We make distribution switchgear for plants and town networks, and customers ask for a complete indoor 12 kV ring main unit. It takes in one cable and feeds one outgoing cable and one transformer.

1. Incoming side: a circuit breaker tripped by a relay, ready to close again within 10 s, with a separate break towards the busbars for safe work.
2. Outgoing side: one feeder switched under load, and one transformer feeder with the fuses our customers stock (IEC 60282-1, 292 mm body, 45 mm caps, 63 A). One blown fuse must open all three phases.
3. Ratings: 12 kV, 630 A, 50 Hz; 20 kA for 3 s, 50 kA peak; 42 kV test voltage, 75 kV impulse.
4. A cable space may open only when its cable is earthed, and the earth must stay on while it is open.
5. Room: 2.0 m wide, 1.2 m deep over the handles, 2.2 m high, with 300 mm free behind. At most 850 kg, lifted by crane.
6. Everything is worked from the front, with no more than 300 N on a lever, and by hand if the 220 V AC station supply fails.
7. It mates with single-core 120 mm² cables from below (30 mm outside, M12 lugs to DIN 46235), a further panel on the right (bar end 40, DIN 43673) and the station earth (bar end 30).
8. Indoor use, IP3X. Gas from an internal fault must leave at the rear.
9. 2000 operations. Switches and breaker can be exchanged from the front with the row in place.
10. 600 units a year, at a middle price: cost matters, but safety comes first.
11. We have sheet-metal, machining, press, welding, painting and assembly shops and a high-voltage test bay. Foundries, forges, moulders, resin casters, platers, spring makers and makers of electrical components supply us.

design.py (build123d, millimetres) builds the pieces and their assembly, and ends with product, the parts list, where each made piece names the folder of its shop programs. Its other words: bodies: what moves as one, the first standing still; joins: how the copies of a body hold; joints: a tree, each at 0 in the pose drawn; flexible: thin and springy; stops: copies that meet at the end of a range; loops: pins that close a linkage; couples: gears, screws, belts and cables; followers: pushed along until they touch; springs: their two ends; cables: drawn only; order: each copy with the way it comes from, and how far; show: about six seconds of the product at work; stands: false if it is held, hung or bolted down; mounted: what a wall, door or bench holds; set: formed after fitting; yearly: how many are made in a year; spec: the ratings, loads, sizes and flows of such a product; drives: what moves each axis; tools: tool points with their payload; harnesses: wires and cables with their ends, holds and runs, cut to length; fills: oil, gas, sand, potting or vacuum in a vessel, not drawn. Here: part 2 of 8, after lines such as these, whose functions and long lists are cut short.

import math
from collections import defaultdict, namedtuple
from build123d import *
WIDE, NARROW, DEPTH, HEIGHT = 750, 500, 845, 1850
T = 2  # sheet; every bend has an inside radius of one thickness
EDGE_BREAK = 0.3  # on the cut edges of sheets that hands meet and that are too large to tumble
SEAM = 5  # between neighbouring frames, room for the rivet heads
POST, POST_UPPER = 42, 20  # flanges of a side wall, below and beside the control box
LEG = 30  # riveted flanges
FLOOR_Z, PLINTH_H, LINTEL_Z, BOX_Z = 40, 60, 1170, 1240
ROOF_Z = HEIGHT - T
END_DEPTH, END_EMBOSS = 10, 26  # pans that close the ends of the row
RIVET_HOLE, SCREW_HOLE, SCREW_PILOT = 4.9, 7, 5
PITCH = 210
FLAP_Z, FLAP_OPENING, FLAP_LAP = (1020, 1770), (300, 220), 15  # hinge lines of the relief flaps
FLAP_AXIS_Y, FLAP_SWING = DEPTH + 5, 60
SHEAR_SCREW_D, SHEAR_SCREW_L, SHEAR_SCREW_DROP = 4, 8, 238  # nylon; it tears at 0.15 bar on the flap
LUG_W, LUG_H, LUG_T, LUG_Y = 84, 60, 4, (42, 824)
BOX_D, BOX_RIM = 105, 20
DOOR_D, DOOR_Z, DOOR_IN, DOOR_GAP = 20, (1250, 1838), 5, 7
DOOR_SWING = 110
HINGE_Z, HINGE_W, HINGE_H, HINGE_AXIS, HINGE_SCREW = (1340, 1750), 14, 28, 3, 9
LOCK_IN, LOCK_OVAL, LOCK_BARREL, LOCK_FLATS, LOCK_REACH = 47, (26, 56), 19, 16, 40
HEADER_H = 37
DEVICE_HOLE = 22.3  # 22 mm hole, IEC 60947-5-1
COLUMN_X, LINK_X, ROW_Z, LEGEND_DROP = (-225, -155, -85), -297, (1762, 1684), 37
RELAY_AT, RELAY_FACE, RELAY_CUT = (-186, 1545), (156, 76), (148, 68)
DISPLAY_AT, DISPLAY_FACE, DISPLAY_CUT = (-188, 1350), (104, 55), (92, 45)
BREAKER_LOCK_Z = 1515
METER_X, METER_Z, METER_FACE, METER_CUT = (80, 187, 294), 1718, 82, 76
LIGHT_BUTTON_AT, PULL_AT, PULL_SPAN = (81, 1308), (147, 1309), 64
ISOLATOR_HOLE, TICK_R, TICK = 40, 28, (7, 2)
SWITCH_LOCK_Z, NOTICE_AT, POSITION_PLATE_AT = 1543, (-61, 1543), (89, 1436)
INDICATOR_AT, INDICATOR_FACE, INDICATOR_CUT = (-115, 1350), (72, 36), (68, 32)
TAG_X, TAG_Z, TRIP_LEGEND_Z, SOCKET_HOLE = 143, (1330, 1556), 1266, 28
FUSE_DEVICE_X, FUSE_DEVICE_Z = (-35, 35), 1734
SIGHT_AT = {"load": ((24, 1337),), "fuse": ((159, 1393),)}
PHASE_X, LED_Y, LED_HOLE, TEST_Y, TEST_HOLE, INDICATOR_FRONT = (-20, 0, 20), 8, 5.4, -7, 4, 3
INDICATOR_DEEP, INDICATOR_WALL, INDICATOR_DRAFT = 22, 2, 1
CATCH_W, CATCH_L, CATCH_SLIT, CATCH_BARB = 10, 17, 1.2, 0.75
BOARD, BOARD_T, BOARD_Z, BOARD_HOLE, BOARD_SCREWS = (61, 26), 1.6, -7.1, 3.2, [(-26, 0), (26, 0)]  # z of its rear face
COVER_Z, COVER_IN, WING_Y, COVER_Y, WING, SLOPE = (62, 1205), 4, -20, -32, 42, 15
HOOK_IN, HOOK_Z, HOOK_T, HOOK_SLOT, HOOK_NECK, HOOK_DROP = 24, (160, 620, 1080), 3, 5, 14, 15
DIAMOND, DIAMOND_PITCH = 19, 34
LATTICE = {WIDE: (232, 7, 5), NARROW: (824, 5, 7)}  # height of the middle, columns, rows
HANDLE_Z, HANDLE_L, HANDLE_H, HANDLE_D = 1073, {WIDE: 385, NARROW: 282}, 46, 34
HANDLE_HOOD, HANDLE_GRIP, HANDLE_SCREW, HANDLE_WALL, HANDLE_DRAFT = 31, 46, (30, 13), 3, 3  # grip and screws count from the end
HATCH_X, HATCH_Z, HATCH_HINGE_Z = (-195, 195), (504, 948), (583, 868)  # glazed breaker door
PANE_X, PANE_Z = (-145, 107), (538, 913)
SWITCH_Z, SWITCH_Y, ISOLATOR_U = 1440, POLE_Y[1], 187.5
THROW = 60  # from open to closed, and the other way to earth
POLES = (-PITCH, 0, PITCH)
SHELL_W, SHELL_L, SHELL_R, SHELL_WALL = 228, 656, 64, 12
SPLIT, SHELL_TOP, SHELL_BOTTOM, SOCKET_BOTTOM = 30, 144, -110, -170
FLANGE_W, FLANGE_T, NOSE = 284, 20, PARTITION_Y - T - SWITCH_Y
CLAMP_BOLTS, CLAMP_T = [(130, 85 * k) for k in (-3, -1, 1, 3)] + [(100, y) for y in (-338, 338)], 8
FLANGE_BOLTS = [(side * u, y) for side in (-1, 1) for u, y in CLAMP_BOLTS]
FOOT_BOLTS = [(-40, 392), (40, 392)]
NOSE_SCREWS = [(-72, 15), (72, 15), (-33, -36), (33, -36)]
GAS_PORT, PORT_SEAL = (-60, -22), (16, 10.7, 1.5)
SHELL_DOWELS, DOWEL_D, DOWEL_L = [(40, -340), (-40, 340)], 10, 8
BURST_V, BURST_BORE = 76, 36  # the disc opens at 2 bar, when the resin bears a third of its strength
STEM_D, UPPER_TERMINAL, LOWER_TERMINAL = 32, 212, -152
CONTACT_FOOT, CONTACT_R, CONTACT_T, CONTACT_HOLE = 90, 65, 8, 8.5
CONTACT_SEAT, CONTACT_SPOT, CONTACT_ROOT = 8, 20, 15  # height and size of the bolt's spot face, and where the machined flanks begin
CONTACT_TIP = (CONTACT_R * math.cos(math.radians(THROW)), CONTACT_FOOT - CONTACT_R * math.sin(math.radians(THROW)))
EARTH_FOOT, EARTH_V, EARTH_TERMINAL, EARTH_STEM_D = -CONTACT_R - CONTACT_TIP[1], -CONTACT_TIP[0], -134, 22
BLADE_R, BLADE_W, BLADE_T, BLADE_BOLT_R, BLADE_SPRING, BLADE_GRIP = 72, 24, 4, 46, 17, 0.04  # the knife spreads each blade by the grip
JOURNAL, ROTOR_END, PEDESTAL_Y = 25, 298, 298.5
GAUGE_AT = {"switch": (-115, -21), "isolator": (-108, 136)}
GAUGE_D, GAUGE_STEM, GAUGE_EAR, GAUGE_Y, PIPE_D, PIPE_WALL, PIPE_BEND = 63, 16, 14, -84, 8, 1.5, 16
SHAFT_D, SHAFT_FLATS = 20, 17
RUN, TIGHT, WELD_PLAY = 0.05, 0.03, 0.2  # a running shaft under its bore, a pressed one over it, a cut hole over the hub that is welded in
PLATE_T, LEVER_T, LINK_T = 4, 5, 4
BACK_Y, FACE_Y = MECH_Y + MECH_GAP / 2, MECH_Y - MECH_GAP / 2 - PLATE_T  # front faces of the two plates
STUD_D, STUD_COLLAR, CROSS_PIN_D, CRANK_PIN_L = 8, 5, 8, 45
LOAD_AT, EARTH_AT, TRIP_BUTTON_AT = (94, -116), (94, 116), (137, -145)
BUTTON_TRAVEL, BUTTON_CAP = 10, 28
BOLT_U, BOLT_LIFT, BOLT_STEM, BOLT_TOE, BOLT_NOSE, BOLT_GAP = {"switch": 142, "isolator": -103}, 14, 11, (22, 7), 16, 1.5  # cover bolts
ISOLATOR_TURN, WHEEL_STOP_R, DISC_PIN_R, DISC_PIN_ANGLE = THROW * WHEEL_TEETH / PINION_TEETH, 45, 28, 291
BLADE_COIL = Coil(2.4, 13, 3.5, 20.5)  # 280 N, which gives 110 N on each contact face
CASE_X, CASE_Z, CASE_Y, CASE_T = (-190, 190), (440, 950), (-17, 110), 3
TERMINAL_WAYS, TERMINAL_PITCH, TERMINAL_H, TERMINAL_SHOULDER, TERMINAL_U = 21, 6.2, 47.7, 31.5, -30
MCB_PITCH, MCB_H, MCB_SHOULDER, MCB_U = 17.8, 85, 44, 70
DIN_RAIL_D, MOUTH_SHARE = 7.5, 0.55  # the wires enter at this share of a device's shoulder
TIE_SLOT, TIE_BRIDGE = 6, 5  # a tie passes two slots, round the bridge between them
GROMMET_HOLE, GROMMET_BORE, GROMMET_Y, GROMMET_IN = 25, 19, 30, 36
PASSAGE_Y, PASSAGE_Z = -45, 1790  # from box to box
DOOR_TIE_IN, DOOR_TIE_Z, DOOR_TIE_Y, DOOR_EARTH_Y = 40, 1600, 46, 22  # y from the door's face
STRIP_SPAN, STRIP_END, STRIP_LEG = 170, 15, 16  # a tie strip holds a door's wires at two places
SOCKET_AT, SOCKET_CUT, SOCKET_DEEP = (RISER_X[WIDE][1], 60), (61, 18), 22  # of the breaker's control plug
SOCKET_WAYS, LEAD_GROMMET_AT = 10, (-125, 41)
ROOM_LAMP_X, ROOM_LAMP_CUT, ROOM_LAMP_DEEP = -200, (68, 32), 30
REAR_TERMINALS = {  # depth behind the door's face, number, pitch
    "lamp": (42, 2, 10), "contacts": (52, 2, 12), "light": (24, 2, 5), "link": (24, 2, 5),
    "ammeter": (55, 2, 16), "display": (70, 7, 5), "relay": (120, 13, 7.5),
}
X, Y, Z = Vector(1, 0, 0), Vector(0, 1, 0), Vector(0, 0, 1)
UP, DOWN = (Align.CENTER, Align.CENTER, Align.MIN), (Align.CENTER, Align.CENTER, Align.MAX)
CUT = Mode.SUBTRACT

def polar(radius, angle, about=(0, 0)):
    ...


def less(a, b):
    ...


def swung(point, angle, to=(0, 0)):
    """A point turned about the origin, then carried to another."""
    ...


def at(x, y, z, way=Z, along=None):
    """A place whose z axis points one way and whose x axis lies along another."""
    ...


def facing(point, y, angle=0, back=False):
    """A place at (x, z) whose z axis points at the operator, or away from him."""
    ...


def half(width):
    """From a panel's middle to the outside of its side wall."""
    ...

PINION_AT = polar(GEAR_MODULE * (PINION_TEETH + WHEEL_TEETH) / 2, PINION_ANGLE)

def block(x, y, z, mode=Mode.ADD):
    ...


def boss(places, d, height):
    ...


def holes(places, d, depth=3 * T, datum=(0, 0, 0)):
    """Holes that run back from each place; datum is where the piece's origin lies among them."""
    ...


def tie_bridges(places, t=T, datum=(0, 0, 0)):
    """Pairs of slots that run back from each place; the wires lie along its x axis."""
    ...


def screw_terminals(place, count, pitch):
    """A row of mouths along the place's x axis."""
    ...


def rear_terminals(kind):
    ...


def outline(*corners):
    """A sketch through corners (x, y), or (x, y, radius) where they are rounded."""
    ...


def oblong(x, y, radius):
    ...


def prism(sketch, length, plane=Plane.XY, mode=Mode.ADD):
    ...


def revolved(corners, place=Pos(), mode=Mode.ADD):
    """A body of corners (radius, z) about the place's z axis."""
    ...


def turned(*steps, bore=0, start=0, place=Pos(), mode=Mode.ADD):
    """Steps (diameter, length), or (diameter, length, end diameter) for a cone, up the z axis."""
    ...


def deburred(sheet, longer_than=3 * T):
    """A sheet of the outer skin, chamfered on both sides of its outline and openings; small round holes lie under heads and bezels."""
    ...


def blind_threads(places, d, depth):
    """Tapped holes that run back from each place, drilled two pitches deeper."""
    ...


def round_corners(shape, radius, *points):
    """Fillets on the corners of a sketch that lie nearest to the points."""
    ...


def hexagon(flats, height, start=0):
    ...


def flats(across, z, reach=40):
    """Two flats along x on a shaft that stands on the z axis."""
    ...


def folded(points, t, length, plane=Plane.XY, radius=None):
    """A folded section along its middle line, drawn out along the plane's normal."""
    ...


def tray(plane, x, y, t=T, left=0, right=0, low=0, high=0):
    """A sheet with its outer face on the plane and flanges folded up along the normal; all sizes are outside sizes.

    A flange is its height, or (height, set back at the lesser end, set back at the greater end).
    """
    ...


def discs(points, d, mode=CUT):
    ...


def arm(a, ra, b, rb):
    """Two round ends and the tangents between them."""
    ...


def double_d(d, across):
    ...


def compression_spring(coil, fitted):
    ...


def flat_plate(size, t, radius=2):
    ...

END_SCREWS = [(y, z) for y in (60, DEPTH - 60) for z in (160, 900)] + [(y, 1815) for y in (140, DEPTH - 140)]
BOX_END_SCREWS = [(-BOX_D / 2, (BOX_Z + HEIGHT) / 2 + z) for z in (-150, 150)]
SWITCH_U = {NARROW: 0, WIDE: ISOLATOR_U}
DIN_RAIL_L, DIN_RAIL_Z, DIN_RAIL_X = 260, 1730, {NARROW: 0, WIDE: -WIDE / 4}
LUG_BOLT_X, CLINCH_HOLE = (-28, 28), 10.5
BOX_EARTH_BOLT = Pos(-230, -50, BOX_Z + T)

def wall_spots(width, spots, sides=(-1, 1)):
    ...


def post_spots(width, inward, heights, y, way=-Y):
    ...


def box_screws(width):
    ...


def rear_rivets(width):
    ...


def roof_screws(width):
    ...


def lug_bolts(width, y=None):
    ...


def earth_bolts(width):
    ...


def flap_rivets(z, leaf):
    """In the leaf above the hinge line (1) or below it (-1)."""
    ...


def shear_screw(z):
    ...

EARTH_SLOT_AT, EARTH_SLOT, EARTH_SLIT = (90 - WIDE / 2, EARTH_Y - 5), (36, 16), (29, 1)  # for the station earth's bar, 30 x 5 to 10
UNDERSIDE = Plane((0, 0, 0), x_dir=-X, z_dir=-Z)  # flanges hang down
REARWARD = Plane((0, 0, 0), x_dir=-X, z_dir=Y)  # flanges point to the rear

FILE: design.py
def make_rear_wall(width):
    datum, (across, high) = (0, DEPTH, 0), FLAP_OPENING
    with BuildPart() as wall:
        tray(Plane.XZ, (-half(width), half(width)), (0, ROOF_Z), high=(LEG + 6, POST + 2, POST + 2))
        for side in (-1, 1):
            block((side * half(width), side * (half(width) - POST)), (-T, 0), (ROOF_Z - 2 * T, ROOF_Z))
        for z in FLAP_Z:
            prism(oblong((-across / 2, across / 2), (z - 8 - high, z - 8), 8), T, Plane.XZ, CUT)
        holes(rear_rivets(width) + [spot for z in FLAP_Z for spot in flap_rivets(z, 1)], RIVET_HOLE, datum=datum)
        holes(earth_bolts(width), 9, datum=datum)
        holes([shear_screw(z) for z in FLAP_Z], SHEAR_SCREW_D, datum=datum)
        holes(lug_bolts(width), CLINCH_HOLE, 10, datum)
    return wall.part


def make_relief_flap():
    """The origin is on the rear wall at the hinge line"""
    reach = FLAP_OPENING[0] / 2 + FLAP_LAP
    with BuildPart() as flap:
        tray(REARWARD, (-reach, reach), (-SHEAR_SCREW_DROP - FLAP_LAP, -4), T, 12, 12, 12)
        holes([shear_screw(0)], SHEAR_SCREW_D + 0.8, datum=(0, DEPTH, 0))
        holes(flap_rivets(0, -1), RIVET_HOLE, datum=(0, DEPTH, 0))
    return flap.part


def flap_leaf(leaf):
    """One leaf of the flap's hinge; the wall's leaf has the pin and the outer knuckles."""
    y, axis, pin = T * (leaf < 0), at(0, FLAP_AXIS_Y - DEPTH, 0, X), 3
    with BuildPart() as part:
        block((-125, 125), (y, y + T), (leaf * 4, leaf * 25))
        for a, b in ((-125, -60.2), (60.2, 125)) if leaf > 0 else ((-60, 60),):
            block((a, b), (y, y + 4), (0, leaf * 4))
            turned((7, b - a), start=a, place=axis)
        turned((pin + 0.1 * (leaf < 0), 250), start=-125, place=axis, mode=Mode.ADD if leaf > 0 else CUT)
        holes(flap_rivets(0, leaf), RIVET_HOLE, datum=(0, DEPTH, 0))
    return part.part


def make_roof(width):
    with BuildPart() as roof:
        prism(oblong((-half(width), half(width)), (0, DEPTH), 2), T)
        holes(roof_screws(width), SCREW_HOLE, datum=(0, 0, ROOF_Z))
        holes(lug_bolts(width), 9, datum=(0, 0, ROOF_Z))
    return roof.part


def make_lifting_lug():
    stand = 24
    with BuildPart() as lug:
        folded([(-15, LUG_T / 2), (stand, LUG_T / 2), (stand, LUG_H)], LUG_T, LUG_W, Plane.YZ.offset(-LUG_W / 2))
        fillet(lug.edges().filter_by(Axis.Y).group_by(Axis.Z)[-1], 16)
        with BuildSketch(Plane.XZ.offset(-stand)):
            with Locations((0, LUG_H - 24)):
                SlotOverall(48, 24)
        extrude(amount=LUG_T, both=True, mode=CUT)
        holes([Pos(x, 0, LUG_T) for x in LUG_BOLT_X], 9)
    return lug.part


def end_pan(y, z, screws):
    """A shallow pan that bears on the wall with an emboss at each screw; the origin is the middle of its outer face."""
    middle, rise, top = (sum(y) / 2, sum(z) / 2), END_DEPTH - T, END_EMBOSS / 2
    with BuildPart() as pan:
        tray(Plane.XY, (y[0] - middle[0], y[1] - middle[0]), (z[0] - middle[1], z[1] - middle[1]), T, *[END_DEPTH] * 4)
        with Locations(*[less(screw, middle) for screw in screws]):
            with Locations((0, 0, T)):
                Cone(top + rise, top, rise, align=UP)
            Cone(top + rise, top, rise, align=UP, mode=CUT)
            Cylinder(SCREW_HOLE / 2, END_DEPTH, align=UP, mode=CUT)
    return pan.part


def make_end_cover():
    return end_pan((0, DEPTH), (0, HEIGHT), END_SCREWS)


def make_box_end_cover():
    return end_pan((-BOX_D, 0), (BOX_Z, HEIGHT), BOX_END_SCREWS)


def make_clinch_nut():
    with BuildPart() as nut:
        turned((CLINCH_HOLE + 0.08, 1.9), (13, 6), bore=8, start=-1.9)
    return nut.part


def make_clinch_stud(d=5, length=12):
    with BuildPart() as stud:
        turned((d, length - 0.6), (d, 0.6, d - 1.2))
    return stud.part


def make_slot_seal():
    """It lies over the floor's slot, and the station earth's bar is let down through its slit."""
    with BuildPart() as seal:
        with BuildSketch():
            RectangleRounded(EARTH_SLOT[0] + 18, EARTH_SLOT[1] + 14, 3)
            Rectangle(*EARTH_SLIT, mode=CUT)
        extrude(amount=3)
    return seal.part


def make_grommet(grip):
    """Its groove runs down from z = 0; the tapered lip lets it be pushed in from one side."""
    bore, groove, rim, barb, lip = GROMMET_BORE / 2, GROMMET_HOLE / 2, 15.5, 13.5, 2
    with BuildPart() as grommet:
        revolved([(groove, 0), (rim, 0, 0.8), (rim, lip, 0.8), (bore, lip, 0.4), (bore, -grip - lip, 0.4), (groove - 0.5, -grip - lip), (barb, -grip), (groove, -grip)])
    return grommet.part


# ---- Control boxes

def make_box_side():
    """The origin is the middle of the rear edge of the outer face; turned over it serves on the right."""
    middle, reach, hinge = (BOX_Z + HEIGHT) / 2, (HEIGHT - BOX_Z) / 2 - T, DOOR_IN - SEAM / 2 + HINGE_SCREW
    datum = (-half(NARROW), 0, middle)
    with BuildPart() as side:
        tray(Plane.YZ, (-BOX_D, 0), (-reach, reach), T, BOX_RIM, BOX_RIM)
        holes(box_screws(NARROW), SCREW_HOLE, datum=datum)
        holes([Pos(0, T - BOX_D) * place for place in box_screws(NARROW)], 8, datum=datum)  # way for the driver
        holes(post_spots(NARROW, [hinge], HINGE_Z, -BOX_D), 5.5, datum=datum)
        holes(wall_spots(NARROW, BOX_END_SCREWS), SCREW_PILOT, datum=datum)
        holes(wall_spots(NARROW, [(PASSAGE_Y, z) for z in (PASSAGE_Z, 2 * middle - PASSAGE_Z)]), GROMMET_HOLE, datum=datum)
    return side.part


def box_plate(width, plane):
    tray(plane, (-half(width), half(width)), (-BOX_D, 0), low=(BOX_RIM, BOX_RIM + 0.5, BOX_RIM + 0.5))
    for side in (-1, 1):
        prism(outline(*[(side * (half(width) - x), y - BOX_D) for x, y in ((0, 0), (BOX_RIM - 1.5, 0), (BOX_RIM - 1.5, 2 * T), (0, 2 * T))]), T, plane)


def make_box_top(width):
    with BuildPart() as top:
        box_plate(width, UNDERSIDE)
    return top.part


def bolt_x(width):
    return SWITCH_U[width] + BOLT_U["isolator" if width == WIDE else "switch"]


def make_box_bottom(width):
    bolt = bolt_x(width)
    with BuildPart() as bottom:
        box_plate(width, Plane.XY)
        prism(oblong((bolt - 7, bolt + 7), (BACK_Y - STUD_COLLAR - LEVER_T - 2, 5), 2), T, mode=CUT)
        if width == WIDE:
            holes([BOX_EARTH_BOLT], 9, datum=(0, 0, BOX_Z))
    return bottom.part


def make_mullion():
    middle, reach = (BOX_Z + HEIGHT) / 2, (HEIGHT - BOX_Z) / 2 - BOX_RIM
    with BuildPart() as mullion:
        tray(REARWARD, (-BOX_RIM - 4, BOX_RIM + 4), (-reach, reach), T, 15, 15)
        for side in (-1, 1):  # the lock cams pass the flanges
            block((side * (BOX_RIM - 1), side * (BOX_RIM + 4)), (0, 15), (BREAKER_LOCK_Z - middle - 50, BREAKER_LOCK_Z - middle + 50), CUT)
    return mullion.part


def make_door_rest():
    return flat_plate((30, 7), 16, 1)


def make_din_rail():  # DIN rail 35 x 7.5, IEC 60715
    section = [(-17.5, 7.5), (-17.5, 6.5), (-13.5, 6.5), (-13.5, 0), (13.5, 0), (13.5, 6.5), (17.5, 6.5), (17.5, 7.5), (12.5, 7.5), (12.5, 1), (-12.5, 1), (-12.5, 7.5)]
    with BuildPart() as rail:
        prism(outline(*section), DIN_RAIL_L, Plane.YZ.offset(-DIN_RAIL_L / 2))
        holes([Pos(side * (DIN_RAIL_L / 2 - 15), 0, 1) for side in (-1, 1)], SCREW_HOLE)
    return rail.part


def rail_device(ways, pitch, high, shoulder, nose, deep):
    """A modular device with a DIN foot; z = 0 is the face of the rail. Each way has a mouth and a screw well at both ends."""
    x = (-ways * pitch / 2, ways * pitch / 2)
    block(x, (-high / 2, high / 2), (-5.5, shoulder))
    block(x, (-nose / 2, nose / 2), (0, deep))
    block(x, (-16, 16), (-5.5, 0), CUT)
    block(x, (-17.6, 17.6), (-1.1, 0), CUT)
    with Locations((0, 0, MOUTH_SHARE * shoulder)):
        with GridLocations(pitch, high, ways, 2):
            Box(0.7 * pitch, 16, 8, mode=CUT)
    with Locations((0, 0, shoulder - 5)):
        with GridLocations(pitch, high - 22, ways, 2):
            Box(min(0.7 * pitch, 7), min(0.7 * pitch, 7), deep, align=UP, mode=CUT)


def make_terminal_row():
    with BuildPart() as row:
        rail_device(TERMINAL_WAYS, TERMINAL_PITCH, TERMINAL_H, TERMINAL_SHOULDER, 33.4, 42)
    return row.part


def make_miniature_breaker():
    deep = 68
    with BuildPart() as breaker:
        rail_device(2, MCB_PITCH, MCB_H, MCB_SHOULDER, 45, deep)
        prism(outline((-10, deep), (2, deep), (8, deep + 7), (4, deep + 10)), 2 * MCB_PITCH - 6, Plane.YZ.offset(3 - MCB_PITCH))  # toggle, on
    return breaker.part


# ---- Doors; they lie in XY as seen from the front, with their face on z = 0 and the origin at their middle

LEFT_DOOR_X, RIGHT_DOOR_X = (DOOR_IN - WIDE / 2, -DOOR_GAP / 2), (DOOR_GAP / 2, WIDE / 2 - DOOR_IN)
SWITCH_DOOR_X = (DOOR_IN - NARROW / 2, NARROW / 2 - DOOR_IN)
DOORS = {  # across, up, hinged side, hinges, lock
    "relay": (LEFT_DOOR_X, DOOR_Z, -1, HINGE_Z, BREAKER_LOCK_Z),
    "meter": (RIGHT_DOOR_X, DOOR_Z, 1, HINGE_Z, BREAKER_LOCK_Z),
    "load": (SWITCH_DOOR_X, DOOR_Z, 1, HINGE_Z, SWITCH_LOCK_Z),
    "fuse": (SWITCH_DOOR_X, DOOR_Z, 1, HINGE_Z, SWITCH_LOCK_Z),
    "breaker": (HATCH_X, HATCH_Z, -1, HATCH_HINGE_Z, sum(HATCH_Z) / 2),
}
LINK_STUDS, LINK_POST, LIGHT_HOLE = (-14, 14), 12, 12.2


def lock_point(kind):
    x, _, side, _, z = DOORS[kind]
    return x[side < 0] + side * LOCK_IN, z


def door_tie_x(kind):
    x, _, side, *_ = DOORS[kind]
    return x[side > 0] + side * (DOOR_IN - DOOR_TIE_IN)


def on_switch(point, width=NARROW):
    return SWITCH_U[width] + point[0], SWITCH_Z + point[1]


def windows(points, size):
    with Locations(*points):
        Rectangle(*size)


def door_leaf(kind, openings):
    x, z, side, hinges, _ = DOORS[kind]
    middle, across, up = (sum(x) / 2, sum(z) / 2), (x[1] - x[0]) / 2, (z[1] - z[0]) / 2
    with BuildPart() as door:
        tray(UNDERSIDE, (-across, across), (-up, up), T, *[DOOR_D] * 4)
        for hinge in hinges:
            block((side * across, side * (across - HINGE_W - 0.2)), (hinge - middle[1] - HINGE_H / 2 - 0.2, hinge - middle[1] + HINGE_H / 2 + 0.2), (-DOOR_D, 0), CUT)
            holes([Pos(side * (across - HINGE_STUD), hinge - middle[1])], 5)
        with BuildSketch(Plane((-middle[0], -middle[1], 0))):
            add(openings)
            with Locations(lock_point(kind)):
                add(double_d(LOCK_BARREL + 0.3, LOCK_FLATS + 0.3))
        extrude(amount=-T, mode=CUT)
    return door.part


def make_relay_door():
    with BuildSketch() as openings:
        discs([(x, z) for x in COLUMN_X for z in ROW_Z], DEVICE_HOLE, Mode.ADD)
        discs([(LINK_X, z + stud) for z in ROW_Z for stud in LINK_STUDS], 5.5, Mode.ADD)
        discs([(LINK_X, z) for z in ROW_Z], LINK_POST + 0.5, Mode.ADD)
        windows([RELAY_AT], RELAY_CUT)
        windows([DISPLAY_AT], DISPLAY_CUT)
    return door_leaf("relay", openings.sketch)


def make_meter_door():
    with BuildSketch() as openings:
        windows([(x, METER_Z) for x in METER_X], (METER_CUT, METER_CUT))
        discs([on_switch(GAUGE_AT["isolator"], WIDE)], GAUGE_D + 3, Mode.ADD)
        with Locations(on_switch(PINION_AT, WIDE)):
            Circle(ISOLATOR_HOLE / 2)
            with PolarLocations(TICK_R, 3, 90 - ISOLATOR_TURN, 2 * ISOLATOR_TURN, endpoint=True):
                Rectangle(*TICK)  # closed, open, earthed; cut through
        discs([LIGHT_BUTTON_AT], LIGHT_HOLE, Mode.ADD)
        discs([(PULL_AT[0] + side * PULL_SPAN / 2, PULL_AT[1]) for side in (-1, 1)], 5.5, Mode.ADD)
    return door_leaf("meter", openings.sketch)


def make_switch_door(kind):
    sockets = [on_switch(LOAD_AT), on_switch(EARTH_AT)]
    with BuildSketch() as openings:
        discs([on_switch(GAUGE_AT["switch"])], GAUGE_D + 3, Mode.ADD)
        discs([on_switch((0, 0))], 38, Mode.ADD)  # position indicator
        discs(sockets, SOCKET_HOLE, Mode.ADD)
        windows(sockets, (8, 36))
        windows([on_switch(TRIP_BUTTON_AT)], (BUTTON_CAP + 3, BUTTON_CAP + 2))
        windows([INDICATOR_AT], INDICATOR_CUT)
        windows(SIGHT_AT[kind], (20, 9) if kind == "fuse" else (13, 9))
        if kind == "fuse":
            discs([(x, FUSE_DEVICE_Z) for x in FUSE_DEVICE_X], DEVICE_HOLE, Mode.ADD)
    return door_leaf(kind, openings.sketch)


def make_breaker_door():
    return door_leaf("breaker", oblong(PANE_X, PANE_Z, 14))


def make_breaker_pane():
    return flat_plate((PANE_X[1] - PANE_X[0] + 24, PANE_Z[1] - PANE_Z[0] + 24), 4, 10)


def make_header(x):
    return flat_plate((x[1] - x[0] - 2 * T, HEADER_H), 1.5, 1)


def make_tie_bracket():
    """Welded inside a door, it holds the hinge loop and takes the earth wire; the wires lie on its face at x = 0"""
    high = 40
    with BuildPart() as bracket:
        folded([(20, T / 2), (-T / 2, T / 2), (-T / 2, DOOR_TIE_Y + 8)], T, high, Plane.XY.offset(-high / 2))
        fillet(bracket.edges().filter_by(Axis.X).group_by(Axis.Y)[-1], 4)
        tie_bridges([at(0, DOOR_TIE_Y - T, 0, X, Z)])
        holes([at(0, DOOR_EARTH_Y - T, 0, X)], 5)
    return bracket.part


def make_tie_strip():
    """An angle that is welded inside a door on z = 0; the wires run along x, on its face at y = 0"""
    reach = STRIP_SPAN / 2 + STRIP_END
    with BuildPart() as strip:
        folded([(T - STRIP_LEG, -T / 2), (T / 2, -T / 2), (T / 2, -STRIP_LEG)], T, 2 * reach, Plane.YZ.offset(-reach))
        fillet(strip.edges().filter_by(Axis.Y).group_by(Axis.Z)[0], 3)
        with Locations(*[(side * STRIP_SPAN / 2, T / 2, TIE_BRIDGE - STRIP_LEG) for side in (-1, 1)]):
            Box(TIE_SLOT, T, T, align=UP, mode=CUT)
    return strip.part


# Hinges: the origin is on the pin, x points into the door and z at the operator
KNUCKLE, HINGE_STUD, HINGE_TAB = 3.5, 23, 4


def make_hinge_leaf():
    pin = at(0, 0, 0, Y)
    with BuildPart() as leaf:
        block((0, HINGE_W), (-HINGE_H / 2, HINGE_H / 2), (-KNUCKLE, KNUCKLE))
        turned((2 * KNUCKLE, HINGE_H), start=-HINGE_H / 2, place=pin)
        block((HINGE_W, HINGE_STUD + 8), (-HINGE_H / 2, HINGE_H / 2), (HINGE_AXIS - T - HINGE_TAB, HINGE_AXIS - T))
        block((-KNUCKLE, KNUCKLE + 1), (-4.1, 4.1), (-KNUCKLE, KNUCKLE), CUT)
        turned((3.6, HINGE_H - 2), start=1 - HINGE_H / 2, place=pin, mode=CUT)
        holes([Pos(HINGE_STUD, 0, HINGE_AXIS - T)], 5.3)
    return leaf.part


def make_hinge_lug():
    pin, frame = at(0, 0, 0, Y), HINGE_AXIS - DOOR_D
    with BuildPart() as lug:
        block((-2, HINGE_W), (-8, 8), (frame, frame + 9))
        block((-2, 2.5), (-4, 4), (frame, 0))
        turned((3.5, 8), (2 * KNUCKLE, 8), (3.5, 8), start=-12, place=pin)
        heel = [(-2, 0), (2, 0), (2, KNUCKLE), (HINGE_W, KNUCKLE), (HINGE_W, KNUCKLE + 1.5), (-2, KNUCKLE + 4)]  # stops the open door
        prism(outline(*[swung(corner, DOOR_SWING) for corner in heel]), 8, Plane.XZ.offset(-4))
        holes([at(HINGE_SCREW, 0, frame, -Z)], 5, 9)
    return lug.part


LOCK_CAM_Z = -DOOR_D - T


def oval(size, z, height, radius):
    with BuildPart(mode=Mode.PRIVATE) as pad:
        with BuildSketch(Plane.XY.offset(z)):
            Ellipse(size[1] / 2, size[0] / 2, rotation=90)
        extrude(amount=height)
        fillet(pad.edges().group_by(Axis.Z)[-1], radius)
    return pad.part


def make_lock_housing():
    with BuildPart() as housing:
        add(oval(LOCK_OVAL, 0, 6, 3))
        prism(double_d(LOCK_BARREL, LOCK_FLATS), -LOCK_CAM_Z - 0.2, Plane.XY.offset(LOCK_CAM_Z + 0.2))
        holes([Pos(0, 0, 6)], 10, 30)
    return housing.part


def make_lock_knob():
    with BuildPart() as knob:
        add(oval((17, 44), 6.1, 7, 2.5))
        turned((8, 3), (9.9, 6.1 - LOCK_CAM_Z), start=LOCK_CAM_Z - 3)
        flats(6, (LOCK_CAM_Z - 3, LOCK_CAM_Z))
    return knob.part


def make_lock_nut_ring():
    with BuildPart() as nut:
        hexagon(24, 4)
        holes([Pos(0, 0, 4)], LOCK_BARREL)
    return nut.part


def make_lock_cam():
    with BuildPart() as cam:
        with BuildSketch():
            arm((0, 0), 10, (LOCK_REACH - 8, 0), 8)
            add(double_d(8, 6), mode=CUT)
        extrude(amount=3)
    return cam.part


def instrument_case(face, cut, front, deep, t=T):
    """A bezel in front of z = 0, a case behind it, and a spring catch at each side."""
    prism(oblong((-face[0] / 2, face[0] / 2), (-face[1] / 2, face[1] / 2), 2.5), front)
    x, y = cut[0] / 2 - 0.2, cut[1] / 2 - 0.2
    block((-x, x), (-y, y), (-deep, 0))
    for side in (-1, 1):
        block((side * (x - 3), side * (x - 1.2)), (-7, 7), (-20, -0.5), CUT)
        for edge in ((-7, -6), (6, 7)):
            block((side * (x - 3), side * x), edge, (-20, -0.5), CUT)
        block((side * (x - 3), side * x), (-7, 7), (-1.5, -0.5), CUT)
        prism(outline((side * x, -t), (side * (x + 0.9), -t), (side * x, -t - 5)), 12, Plane.XZ.offset(-6))


def door_instrument(kind, face, cut, front):
    instrument_case(face, cut, front, REAR_TERMINALS[kind][0])
    rear_terminals(kind)


def make_room_lamp():
    with BuildPart() as lamp:
        instrument_case([size + 6 for size in ROOM_LAMP_CUT], ROOM_LAMP_CUT, 10, ROOM_LAMP_DEEP)
        screw_terminals(at(0, 0, -ROOM_LAMP_DEEP, -Z), 2, 10)
    return lamp.part


def make_control_socket():
    with BuildPart() as socket:
        instrument_case([size + 6 for size in SOCKET_CUT], SOCKET_CUT, 9, SOCKET_DEEP, CASE_T)
        block((-25.6, 25.6), (-7.6, 7.6), (1, 9), CUT)
        screw_terminals(at(0, 0, -SOCKET_DEEP, -Z), SOCKET_WAYS, 5.08)
    return socket.part


METER_WINDOW = [(-34, -34, 2), (10, -34), (34, -10), (34, 34, 2), (-34, 34, 2)]


def make_meter_case():
    with BuildPart() as meter:
        door_instrument("ammeter", (METER_FACE, METER_FACE), (METER_CUT, METER_CUT), 9)
        prism(outline(*METER_WINDOW), 4, Plane.XY.offset(5), CUT)
        holes([Pos(28, -28, 9)], 5, 1)  # zero screw
    return meter.part


def make_meter_dial():
    with BuildPart() as dial:
        prism(outline(*METER_WINDOW), 1.5)
        with BuildSketch(Plane.XY.offset(1.5)):
            with Locations((26, -26)):
                with PolarLocations(52, 11, 90, 90, endpoint=True):
                    Rectangle(5, 0.8)
        extrude(amount=-0.3, mode=CUT)
        block((-22, 14), (-26.6, -25.4), (1.5, 2.5))  # pointer
    return dial.part


RELAY_SCREEN = ((-66, 28), (-27, 29))


def make_relay_case():
    with BuildPart() as relay:
        door_instrument("relay", RELAY_FACE, RELAY_CUT, 8)
        block(*RELAY_SCREEN, (6, 8), CUT)
        with Locations((47, 0, 8)):
            with GridLocations(13, 14, 2, 4):
                Cylinder(4.5, 1.2, align=UP)  # keys
    return relay.part


def make_relay_screen():
    with BuildPart() as screen:
        block(*RELAY_SCREEN, (0, 2.4))
        block((-42, 14), (-19, 21), (1.6, 2.4), CUT)
        holes([Pos(-55, y, 2.4) for y in (-15, -4, 7, 18)], 4, 0.8)  # lamps
    return screen.part


def make_voltage_display():
    with BuildPart() as display:
        door_instrument("display", DISPLAY_FACE, DISPLAY_CUT, 12)
        boss([Pos(x, 7, 12) for x in (-25, 0, 25)] + [Pos(x, -10, 12) for x in (0, 25)], 9, 2)
    return display.part


def drafted_block(size, radius, start, end, mode=Mode.ADD):
    """It narrows from the level at which it starts."""
    with BuildSketch(Plane.XY.offset(start), mode=Mode.PRIVATE) as section:
        RectangleRounded(*size, radius)
    extrude(section.sketch, end - start, taper=INDICATOR_DRAFT, mode=mode)


def indicator_room():
    """The inside of the case, round the two bosses of the board"""
    top, wall = INDICATOR_FRONT - INDICATOR_WALL, INDICATOR_CUT[0] / 2 - INDICATOR_WALL + 0.1
    with BuildPart(mode=Mode.PRIVATE) as room:
        drafted_block((2 * wall, 2 * wall + INDICATOR_CUT[1] - INDICATOR_CUT[0]), 1.5, -INDICATOR_DEEP, top)
        fillet(room.edges().group_by(Axis.Z)[-1], INDICATOR_WALL / 2)
        for point in BOARD_SCREWS:
            revolved([(1.25, BOARD_Z + BOARD_T), (2.9, BOARD_Z + BOARD_T), (3, top, INDICATOR_WALL / 4), (4, top), (4, top + 1), (1.15, top + 1), (1.15, top)], Pos(*point), CUT)
    return room.part


def make_indicator_case():
    """It snaps into the door with a catch at each side, and is open at the rear."""
    body = [size - 0.3 for size in INDICATOR_CUT]
    x, tip, seat = body[0] / 2, -CATCH_SLIT, -T - 0.15
    with BuildPart() as case:
        drafted_block(INDICATOR_FACE, 2.5, 0, INDICATOR_FRONT)
        chamfer(case.edges().group_by(Axis.Z)[-1], 0.6)
        drafted_block(body, 2.5, 0, -INDICATOR_DEEP)
        for side in (-1, 1):
            right = [(CATCH_W / 2 + CATCH_SLIT, 0), (CATCH_W / 2 + CATCH_SLIT, -CATCH_L), (CATCH_W / 2, -CATCH_L), (CATCH_W / 2, tip)]
            prism(outline(*right, *[(-y, z) for y, z in right[::-1]]), side * 3, Plane.YZ.offset(side * (x - 2.5)), CUT)
            prism(outline((side * (x - 1), seat), (side * (x + CATCH_BARB), seat), (side * (x - 1), seat - 10)), CATCH_W, Plane.XZ.offset(-CATCH_W / 2))
        add(indicator_room(), mode=CUT)
        for y, d in ((LED_Y, LED_HOLE), (TEST_Y, TEST_HOLE)):
            holes([Pos(u, y, INDICATOR_FRONT) for u in PHASE_X], d, INDICATOR_WALL)
    return case.part


def make_indicator_board():
    """The current of each sensing insulator lights an LED; the test holes take 2 mm probes for phasing"""
    with BuildPart() as board:
        with BuildSketch():
            RectangleRounded(*BOARD, 1.5)
            discs(BOARD_SCREWS, BOARD_HOLE)
            discs([(x, TEST_Y) for x in PHASE_X], 2)
        extrude(amount=BOARD_T)
    return board.part


def make_signal_lamp():
    deep = REAR_TERMINALS["lamp"][0]
    with BuildPart() as lamp:
        revolved([(0, -deep), (11, -deep), (11, 0), (14.5, 0), (14.5, 4), (13.5, 4), (13.5, 13, 5), (0, 13)])
        rear_terminals("lamp")
    return lamp.part


def make_device_bezel():
    with BuildPart() as bezel:
        revolved([(0, -22), (11, -22), (11, 0), (14.75, 0), (14.75, 11, 2), (11.4, 11), (11.4, 1), (0, 1)])
    return bezel.part


def make_contact_block():
    """It screws on behind the door."""
    deep, count, pitch = REAR_TERMINALS["contacts"]
    with BuildPart() as contacts:
        block((-15, 15), (-20, 20), (0, deep - T))
        holes([at(0, 0, 0, -Z)], 22, 22)
        screw_terminals(Pos(0, 0, deep - T), count, pitch)
    return contacts.part


def make_button_cap():
    with BuildPart() as cap:
        revolved([(0, 5), (11.3, 5), (11.3, 12, 1), (0, 12)])
    return cap.part


def make_selector_knob():
    with BuildPart() as knob:
        turned((22.6, 11), start=1)
        with BuildSketch(Plane.XY.offset(12)):
            SlotOverall(24, 7, rotation=90)
        extrude(amount=13)
    return knob.part


def make_light_button():
    deep = REAR_TERMINALS["light"][0]
    with BuildPart() as button:
        revolved([(0, -deep), (6, -deep), (6, 0), (8, 0), (8, 3), (5.5, 3), (5.5, 7, 2), (0, 7)])
        rear_terminals("light")
    return button.part


def make_trip_link():
    with BuildPart() as link:
        with BuildSketch():
            SlotOverall(50, 17, rotation=90)
        extrude(amount=6)
        with BuildSketch(Plane.XY.offset(10)):
            arm((0, LINK_STUDS[0]), 6, (-7, 22), 5)
        extrude(amount=3)
        for y in LINK_STUDS:
            turned((5, 14), (9, 13), (16, 10, 14), start=-14, place=Pos(0, y))
        Cylinder(LINK_POST / 2, REAR_TERMINALS["link"][0], align=DOWN)
        rear_terminals("link")
    return link.part


def make_pull_handle():
    reach = PULL_SPAN / 2
    with BuildPart() as pull:
        with BuildLine():
            FilletPolyline((-reach, 0, 0), (-reach, 0, 24), (reach, 0, 24), (reach, 0, 0), radius=10)
        with BuildSketch():
            discs([(-reach, 0)], 9, Mode.ADD)
        sweep()
        holes([at(x, 0, 0, -Z) for x in (-reach, reach)], 5, 10)
    return pull.part


# ---- Cable covers; the origin is on the face of the posts, at the middle of the lower edge

def cover_section(width, inset, rear=0):
    """The cover's folds in plan, moved in from its outer face."""
    shift = inset * math.tan(math.atan2(WING_Y - COVER_Y, SLOPE) / 2)
    edge, wing = width / 2 - COVER_IN - inset, width / 2 - WING - shift
    right = [(wing - SLOPE, COVER_Y + inset), (wing, WING_Y + inset), (edge, WING_Y + inset), (edge, rear)]
    return [(-x, y) for x, y in right[::-1]] + right


def handle_screws(width):
    return [at(side * (HANDLE_L[width] / 2 - HANDLE_SCREW[0]), COVER_Y + T, HANDLE_Z - HANDLE_SCREW[1], Y) for side in (-1, 1)]


COVER_FACE = Plane((0, COVER_Y, -COVER_Z[0]), X, -Y)


def lattice(width, more=0):
    z, columns, rows = LATTICE[width]
    with Locations((0, z)):
        for fewer in (0, 1):
            with GridLocations(DIAMOND_PITCH, DIAMOND_PITCH, columns - fewer, rows - fewer):
                Rectangle(DIAMOND + 2 * more, DIAMOND + 2 * more, rotation=45)


def make_cable_cover(width):
    datum = (0, 0, COVER_Z[0])
    with BuildPart() as cover:
        folded(cover_section(width, T / 2), T, COVER_Z[1] - COVER_Z[0])
        with BuildSketch(COVER_FACE):
            lattice(width)
            if width == WIDE:
                add(oblong((HATCH_X[0] + BOX_RIM, HATCH_X[1] - BOX_RIM), (HATCH_Z[0] + BOX_RIM, HATCH_Z[1] - BOX_RIM), 5))
                discs([(HATCH_X[0] + HINGE_SCREW, hinge) for hinge in HATCH_HINGE_Z], 5.5, Mode.ADD)
        extrude(amount=-T, mode=CUT)
        holes(handle_screws(width), 5.3, datum=datum)
    return cover.part


def deburred_cover(width):
    """The lattice is chamfered in front; the pane lies on its back."""
    with BuildPart() as cover:
        add(deburred(make_cable_cover(width), DIAMOND + 1))
        with BuildSketch(COVER_FACE):
            lattice(width, EDGE_BREAK)
        extrude(amount=-EDGE_BREAK, taper=45, mode=CUT)
    return cover.part


def make_cover_cap(width):
    """Its notch goes round the stem of the cover bolt"""
    corners, notch = cover_section(width, T, -3), [(BOLT_STEM / 2 + 1.5, BACK_Y - STUD_COLLAR - LEVER_T - 2), (BOLT_STEM / 2 + 1.5, -8), (BOLT_STEM / 2 + 6, 0)]
    with BuildPart() as cap:
        prism(outline(corners[0], *[(*corner, radius) for corner, radius in zip(corners[1:-1], (T, 2 * T, T, T, 2 * T, T))], corners[-1]), T)
        prism(outline(*[(bolt_x(width) + side * x, y) for side in (1, -1) for x, y in notch[::side]]), T, mode=CUT)
    return cap.part

def make_hook_strip():
    """x is the product's y, y its z"""
    back, grip, nose = -4, T + 0.3, 10
    hooks = [corner for z in HOOK_Z for corner in ((back, z), (grip, z), (grip, z - HOOK_DROP + 3), (grip + 1.5, z - HOOK_DROP), (nose, z - HOOK_DROP, 2), (nose, z + HOOK_NECK - 5, 2), (0.5, z + HOOK_NECK), (back, z + HOOK_NECK))]
    low, top = HOOK_Z[0] - 50, HOOK_Z[-1] + 50
    with BuildPart() as strip:
        prism(outline((WING_Y + T, low), (back, low, 3), *hooks, (back, top, 3), (WING_Y + T, top)), HOOK_T)
    return strip.part


def make_lattice_pane():
    _, columns, rows = LATTICE[NARROW]
    return flat_plate((columns * DIAMOND_PITCH + 24, rows * DIAMOND_PITCH + 24), 4, 10)


def handle_hood(width, inset=0):
    """The hood's outside, or its inside a wall further in."""
    end = HANDLE_L[width] / 2
    right = [(end - 22, -HANDLE_HOOD, 6), (end, -12, 6), (end, 0, 5)]
    plan = outline(*right, *[(-x, *rest) for x, *rest in right[::-1]])
    section = outline((-HANDLE_H, -10), (4, -10), (4, 4), (-19, HANDLE_D, 6), (-HANDLE_H, HANDLE_D))
    with BuildPart(mode=Mode.PRIVATE) as hood:
        extrude(offset(plan, -inset, mode=Mode.PRIVATE) if inset else plan, HANDLE_D + 1, taper=HANDLE_DRAFT)
        prism(offset(section, -inset, mode=Mode.PRIVATE) if inset else section, 2 * end, Plane.YZ.offset(-end), Mode.INTERSECT)
    return hood.part


def handle_envelope(width):
    """The hood, and below it the apron that keeps finger nails off the paint."""
    end = HANDLE_L[width] / 2
    right = [(end - HANDLE_GRIP, -HANDLE_H, 3), (end - 35, 1 - HANDLE_HOOD)]
    with BuildPart(mode=Mode.PRIVATE) as envelope:
        extrude(outline(*right, *[(-x, *rest) for x, *rest in right[::-1]]), HANDLE_WALL, taper=HANDLE_DRAFT)
        add(handle_hood(width))
    return envelope.part


def make_cover_handle(width):
    """It lies in XY as seen from the front, with the origin at the middle of its upper edge; the fingers go in from below."""
    grip, screw = HANDLE_L[width] / 2 - HANDLE_GRIP, HANDLE_L[width] / 2 - HANDLE_SCREW[0]
    bosses = [(side * screw, -HANDLE_SCREW[1]) for side in (-1, 1)]
    with BuildPart() as hollow:
        add(handle_hood(width, HANDLE_WALL))
        with BuildSketch():
            discs(bosses, 9, Mode.ADD)
            windows([(side * (grip + 4), -HANDLE_HOOD / 2) for side in (-1, 1)], (1.4, HANDLE_HOOD))
            windows([(side * (grip + 4 + screw) / 2, -HANDLE_SCREW[1]) for side in (-1, 1)], (screw - grip - 4, 1.4))
        extrude(amount=HANDLE_D, taper=-0.7, mode=CUT)
        for point in bosses:
            turned((4, HANDLE_D, 3.4), place=Pos(*point))
        add(handle_hood(width, HANDLE_WALL), mode=Mode.INTERSECT)
        extrude(oblong((-grip, grip), (-HANDLE_H, -23), 2), HANDLE_D - HANDLE_WALL, taper=HANDLE_DRAFT)
        add(handle_hood(width), mode=Mode.INTERSECT)
    with BuildPart() as handle:
        add(handle_envelope(width))
        add(hollow.part, mode=CUT)
    return handle.part


# ---- Three-position gas switch; the shells and the rotor have their origin on the shaft at the middle pole

def stem_steps(d, length):
    """A cast-in stem with a waist that keys it in the resin."""
    return (d, length / 2 - 2), (d - 4, 4), (d, length / 2 - 2)


UPPER_STEM, LOWER_STEM = stem_steps(STEM_D, UPPER_TERMINAL - CONTACT_FOOT), stem_steps(STEM_D, -LOWER_TERMINAL - CONTACT_FOOT)
EARTH_STEM, NOSE_INSERT, PORT_INSERT = stem_steps(EARTH_STEM_D, EARTH_FOOT - EARTH_TERMINAL), stem_steps(16, 24), stem_steps(18, 24)
UPPER_STEMS = [at(0, y, CONTACT_FOOT) for y in POLES]
LOWER_STEMS = [at(0, y, -CONTACT_FOOT, -Z) for y in POLES]
EARTH_STEMS = [at(EARTH_FOOT, y, EARTH_V, -X, Z) for y in POLES]
*NOSE_INSERTS, PORT_PLACE = [facing(point, NOSE, back=True) for point in (*NOSE_SCREWS, GAS_PORT)]
SEAL_SIZE, SEAL_GROOVE = (SHELL_W - 2 * SHELL_WALL + 18, SHELL_L - 2 * SHELL_WALL + 18, SHELL_R - SHELL_WALL + 9), 5.4
SEAL_CORD = (4.2, 3)  # the 4 mm cord, squeezed by a quarter, fills 78 % of its groove
BURST_RING, BURST_PLACE = stem_steps(46, 14), facing((0, BURST_V), SHELL_L / 2 + 8)
GLAND_D, GLAND_L, LIP_SEAL_L = 35, 16, 7
CONTACT_THREAD, BAR_THREAD = 12, 20
STUB_L, STUB_FLATS, TONGUE_T, TONGUE_L, TONGUE_PLAY = -NOSE - ROTOR_END - 0.4, 24, 8, 13, 0.3


def dome(end, lean, radius, wall=0):
    """One half of the gas vessel, from the split to its drafted and rounded end."""
    way = math.copysign(1, end - SPLIT)
    with BuildPart(mode=Mode.PRIVATE) as vessel:
        for z, inset in ((SPLIT, wall), (end - way * wall, wall + lean)):
            with BuildSketch(Plane.XY.offset(z)):
                RectangleRounded(SHELL_W - 2 * inset, SHELL_L - 2 * inset, SHELL_R - inset)
        loft(ruled=True)
        fillet(vessel.edges().group_by(Axis.Z)[-1 if way > 0 else 0], radius - wall)
    return vessel.part


def seal_track(across):
    width, length, radius = SEAL_SIZE
    with BuildSketch(mode=Mode.PRIVATE) as track:
        RectangleRounded(width, length, radius)
        RectangleRounded(width - 2 * across, length - 2 * across, radius - across, mode=CUT)
    return track.sketch


def make_lower_shell():
    edge, rear, under = FLANGE_W / 2, -NOSE, SPLIT - FLANGE_T
    with BuildPart() as shell:
        add(dome(SHELL_BOTTOM, 2.5, 56))
        prism(outline((-edge, NOSE), (edge, NOSE), (edge, rear + 12, 10), (62, rear + 12, 8), (62, rear + 48, 10), (-62, rear + 48, 10), (-62, rear + 12, 8), (-edge, rear + 12, 10)),
              FLANGE_T, Plane.XY.offset(under))  # flange and rear foot
        prism(outline((-85, under), (-85, -52, 20), (85, -52, 20), (85, under)), 70, Plane.XZ.offset(-NOSE - 70))  # nose
        for y in POLES:
            revolved([(0, -80), (68, -80), (66, SOCKET_BOTTOM, 4), (58, SOCKET_BOTTOM, 3), (56, LOWER_TERMINAL + 3, 6), (0, LOWER_TERMINAL + 3)], Pos(0, y))  # socket
            prism(outline((-120, under), (-117, -116, 50), (117, -116, 50), (120, under)), 30, Plane.XZ.offset(-y - 15))  # rib
        boss([at(-SHELL_W / 2 + 6, y, EARTH_V, -X) for y in POLES], 44, -EARTH_TERMINAL - SHELL_W / 2 + 4)
        block((-6, 6), (SHELL_L / 2 - 30, rear + 4), (-85, under))  # web under the foot
        for y in (rear - 24, rear - 12, rear):
            prism(outline((-70, under), (-68, -90, 20), (68, -90, 20), (70, under)), 5, Plane.XZ.offset(-y - 5))
        add(dome(SHELL_BOTTOM, 2.5, 56, SHELL_WALL), mode=CUT)
        prism(outline((PEDESTAL_Y, -90), (PEDESTAL_Y + 8, -90), (SHELL_L / 2 - 10, -70), (SHELL_L / 2 - 10, SPLIT), (PEDESTAL_Y, SPLIT)), 50, Plane.YZ.offset(-25))  # pedestal of the rear journal
        for place in LOWER_STEMS:
            turned((46, 6, 52), start=3, place=place)
        with BuildSketch(Plane.XZ.offset(SHELL_WALL - SHELL_L / 2)):
            with Locations((0, SPLIT / 2)):
                SlotCenterToCenter(SPLIT, JOURNAL + 0.4, rotation=90)
        extrude(amount=20, mode=CUT)
        prism(seal_track(SEAL_GROOVE), SEAL_CORD[1], Plane.XY.offset(SPLIT - SEAL_CORD[1]), CUT)
        with BuildSketch(Plane.XY.offset(SPLIT)):  # a hole and a slot for the dowels of the upper shell
            discs(SHELL_DOWELS[:1], DOWEL_D + 0.1, Mode.ADD)
            with Locations(SHELL_DOWELS[1]):
                SlotOverall(DOWEL_D + 2, DOWEL_D + 0.1, rotation=90)
        extrude(amount=-DOWEL_L - 1, mode=CUT)
        holes([Pos(u, y, SPLIT) for u, y in FLANGE_BOLTS], 9, FLANGE_T)
        with BuildSketch(Plane.XY.offset(under)):
            with Locations(*FOOT_BOLTS):
                SlotOverall(15, 9, rotation=90)
        extrude(amount=FLANGE_T, mode=CUT)
        turned((GLAND_D, GLAND_L + 2 * LIP_SEAL_L), (JOURNAL + 1, 25), place=facing((0, 0), NOSE, back=True), mode=CUT)
        turned(*PORT_INSERT, (6, 35), place=PORT_PLACE, mode=CUT)
        for steps, places in ((LOWER_STEM, LOWER_STEMS), (EARTH_STEM, EARTH_STEMS), (NOSE_INSERT, NOSE_INSERTS)):
            for place in places:
                turned(*steps, place=place, mode=CUT)
    return shell.part


def make_upper_shell():
    top = UPPER_TERMINAL - 2
    with BuildPart() as shell:
        add(dome(SHELL_TOP, 16, 32))
        prism(oblong((2 - FLANGE_W / 2, FLANGE_W / 2 - 2), (NOSE + 8, -NOSE - 8), 25), FLANGE_T, Plane.XY.offset(SPLIT))
        for z, reach in ((92, 5), (112, 3)):  # sheds round the body
            prism(oblong((-SHELL_W / 2 - reach, SHELL_W / 2 + reach), (-SHELL_L / 2 - reach, SHELL_L / 2 + reach), SHELL_R + reach), 5, Plane.XY.offset(z))
        for y in POLES:  # ribbed terminals
            sheds = [corner for z in (top - 55, top - 41) for corner in ((30, z), (43, z), (43, z + 3), (30, z + 6))]
            revolved([(0, SHELL_TOP - 4), (52, SHELL_TOP - 4), (50, SHELL_TOP + 4), (30, SHELL_TOP + 6), *sheds, (30, top - 27), (55, top - 27), (55, top - 24), (27, top - 17), (24, top, 5), (0, top)], Pos(0, y))
        for y in (-PITCH / 2 - 18, -PITCH / 2 + 18, PITCH / 2 - 18, PITCH / 2 + 18):  # phase barriers
            with BuildSketch(Plane.XZ.offset(-y - 2.5)):
                with BuildLine():
                    ThreePointArc((-68, SHELL_TOP - 4), (0, SHELL_TOP + 36), (68, SHELL_TOP - 4))
                    Line((68, SHELL_TOP - 4), (-68, SHELL_TOP - 4))
                make_face()
            extrude(amount=5)
        turned((60, 24, 62), place=BURST_PLACE)
        for point in SHELL_DOWELS:
            turned((DOWEL_D, DOWEL_L / 2), (DOWEL_D, DOWEL_L / 2, DOWEL_D - 2), place=at(*point, SPLIT, -Z))
        add(dome(SHELL_TOP, 16, 32, SHELL_WALL), mode=CUT)
        for place in UPPER_STEMS:
            turned((46, SHELL_TOP - CONTACT_FOOT - 10, 56), start=4, place=place)
            turned(*UPPER_STEM, place=place, mode=CUT)
        block((-JOURNAL / 2, JOURNAL / 2), (PEDESTAL_Y + 1, SHELL_L / 2 - SHELL_WALL - 0.5), (5, BURST_V - BURST_BORE / 2 - 2))  # tongue over the rear journal
        holes([facing((0, 0), PEDESTAL_Y)], JOURNAL + 0.4, 20)
        turned(*BURST_RING, (BURST_BORE, 26), place=BURST_PLACE, mode=CUT)
        holes([Pos(u, y, SPLIT + FLANGE_T) for u, y in FLANGE_BOLTS], 9, FLANGE_T)
    return shell.part


def make_bursting_disc():
    """A nickel foil in a ring that is cast into the rear of the upper shell."""
    with BuildPart() as disc:
        turned(*BURST_RING, bore=BURST_BORE)
        turned((BURST_BORE, 0.2), start=10)
    return disc.part


def make_clamp_bar():
    """It takes the flange bolts and spreads their load on the resin."""
    (u, _), (end_u, y), edge = CLAMP_BOLTS[0], CLAMP_BOLTS[-1], 9
    end = [(u + edge, y + edge, 20), (end_u - edge, y + edge, 5), (end_u - edge, y - edge, 5), (u - edge, y - edge, 8)]
    with BuildPart() as bar:
        with BuildSketch():
            add(outline(*end, *[(x, -v, radius) for x, v, radius in end[::-1]]))
            discs(CLAMP_BOLTS, 8)
        extrude(amount=CLAMP_T)
    return bar.part


def make_flange_seal():
    with BuildPart() as seal:
        prism(seal_track(SEAL_CORD[0]), SEAL_CORD[1])
    return seal.part


def terminal_stem(steps, thread, depth):
    """Tapped M8 for its contact at z = 0, and for its bar at the other end; the wall between the two holes keeps the gas in."""
    with BuildPart() as stem:
        turned(*steps)
        blind_threads([at(0, 0, 0, -Z)], 8, CONTACT_THREAD)
        blind_threads([Pos(0, 0, sum(length for _, length in steps))], thread, depth)
    return stem.part


def make_upper_stem():
    return terminal_stem(UPPER_STEM, 12, BAR_THREAD)


def make_lower_stem():
    return terminal_stem(LOWER_STEM, 12, BAR_THREAD)


def make_earth_stem():
    return terminal_stem(EARTH_STEM, 8, 11)


def make_nose_insert():
    with BuildPart() as insert:
        turned(*NOSE_INSERT)
        blind_threads([at(0, 0, 0, -Z)], 8, 15)
    return insert.part


def make_port_insert():
    with BuildPart() as insert:
        turned(*PORT_INSERT, bore=6)
        blind_threads([at(0, 0, 0, -Z)], 10, 11)
    return insert.part


def contact_forging():
    """A foot and a knife, drafted from the middle plane; the knife's rim is bevelled to lead the blades on."""
    with BuildPart(mode=Mode.PRIVATE) as forging:
        with BuildSketch(Plane.XZ):
            arm((21, 10), 9, CONTACT_TIP, 11)
        extrude(amount=2.5, taper=3)
        extrude(forging.faces().sort_by(Axis.Y)[0], amount=2.7, taper=60)
        with BuildSketch(Plane.XZ):
            add(oblong((-15, 33), (-2, CONTACT_SEAT + 1.7), 2.5))
        extrude(amount=15, taper=4)
        mirror(about=Plane.XZ)
    return forging.part


def make_fixed_contact():
    with BuildPart() as contact:
        add(contact_forging())
        block((-30, 60), (-20, 20), (-5, 0), CUT)
        flats(CONTACT_T, (CONTACT_ROOT, 60), 60)
        holes([Pos(0, 0, CONTACT_SEAT + 5)], CONTACT_SPOT, 5)
        holes([Pos(0, 0, CONTACT_SEAT)], CONTACT_HOLE, CONTACT_SEAT)
    return contact.part


def blade_outline():
    with BuildSketch(mode=Mode.PRIVATE) as shape:
        for angle in (0, -2 * THROW):
            arm((0, 0), BLADE_W / 2, polar(BLADE_R - BLADE_W / 2, angle), BLADE_W / 2)
        round_corners(shape, 6, polar(BLADE_W / 2, -THROW))
    return shape.sketch


BLADE_PLACES = [facing((0, 0), y, -2 * THROW * back, back) * Pos(0, 0, CONTACT_T / 2 - BLADE_GRIP) for y in POLES for back in (False, True)]
BLADE_BOLTS = [polar(BLADE_BOLT_R, angle) for angle in (0, -2 * THROW)]


def make_contact_blade():
    """Its mate is turned over: each screw passes one blade and is tapped into the other, and its spring draws their tips together."""
    with BuildPart() as blade:
        with BuildSketch():
            add(blade_outline())
            discs(BLADE_BOLTS[:1], 6.6)
            discs(BLADE_BOLTS[1:], 6)
        extrude(amount=BLADE_T)
    return blade.part


def make_blade_spring():
    return compression_spring(BLADE_COIL, BLADE_SPRING)


def make_rotor():
    along = facing((0, 0), 0, back=True)
    with BuildPart() as rotor:
        turned((40, 2 * ROTOR_END), (JOURNAL, 16), start=-ROTOR_END, place=along)
        for y in POLES:
            turned((40, 10, 52), (52, 28), (52, 10, 40), start=y - 24, place=along)
        for y in (-PITCH / 2, PITCH / 2):
            turned((40, 4, 100), (100, 4), (100, 4, 40), start=y - 6, place=along)  # phase barriers
        for place in BLADE_PLACES:
            prism(blade_outline(), BLADE_T, Plane(place), CUT)
        prism(double_d(JOURNAL + 0.2, SHAFT_FLATS + 0.2), 25, Plane.XZ.offset(ROTOR_END - 25), CUT)
    return rotor.part


def make_drive_stub():
    with BuildPart() as stub:
        turned((JOURNAL - 1, 0.5, JOURNAL - RUN), (JOURNAL - RUN, STUB_L + STUB_FLATS - 2.5), (JOURNAL - RUN, 2, JOURNAL - 2))
        flats(SHAFT_FLATS, (STUB_L, STUB_L + STUB_FLATS))
        block((-JOURNAL, JOURNAL), (-TONGUE_T / 2, TONGUE_T / 2), (0, TONGUE_L + 1), CUT)  # slot for the tongue of the main shaft
    return stub.part
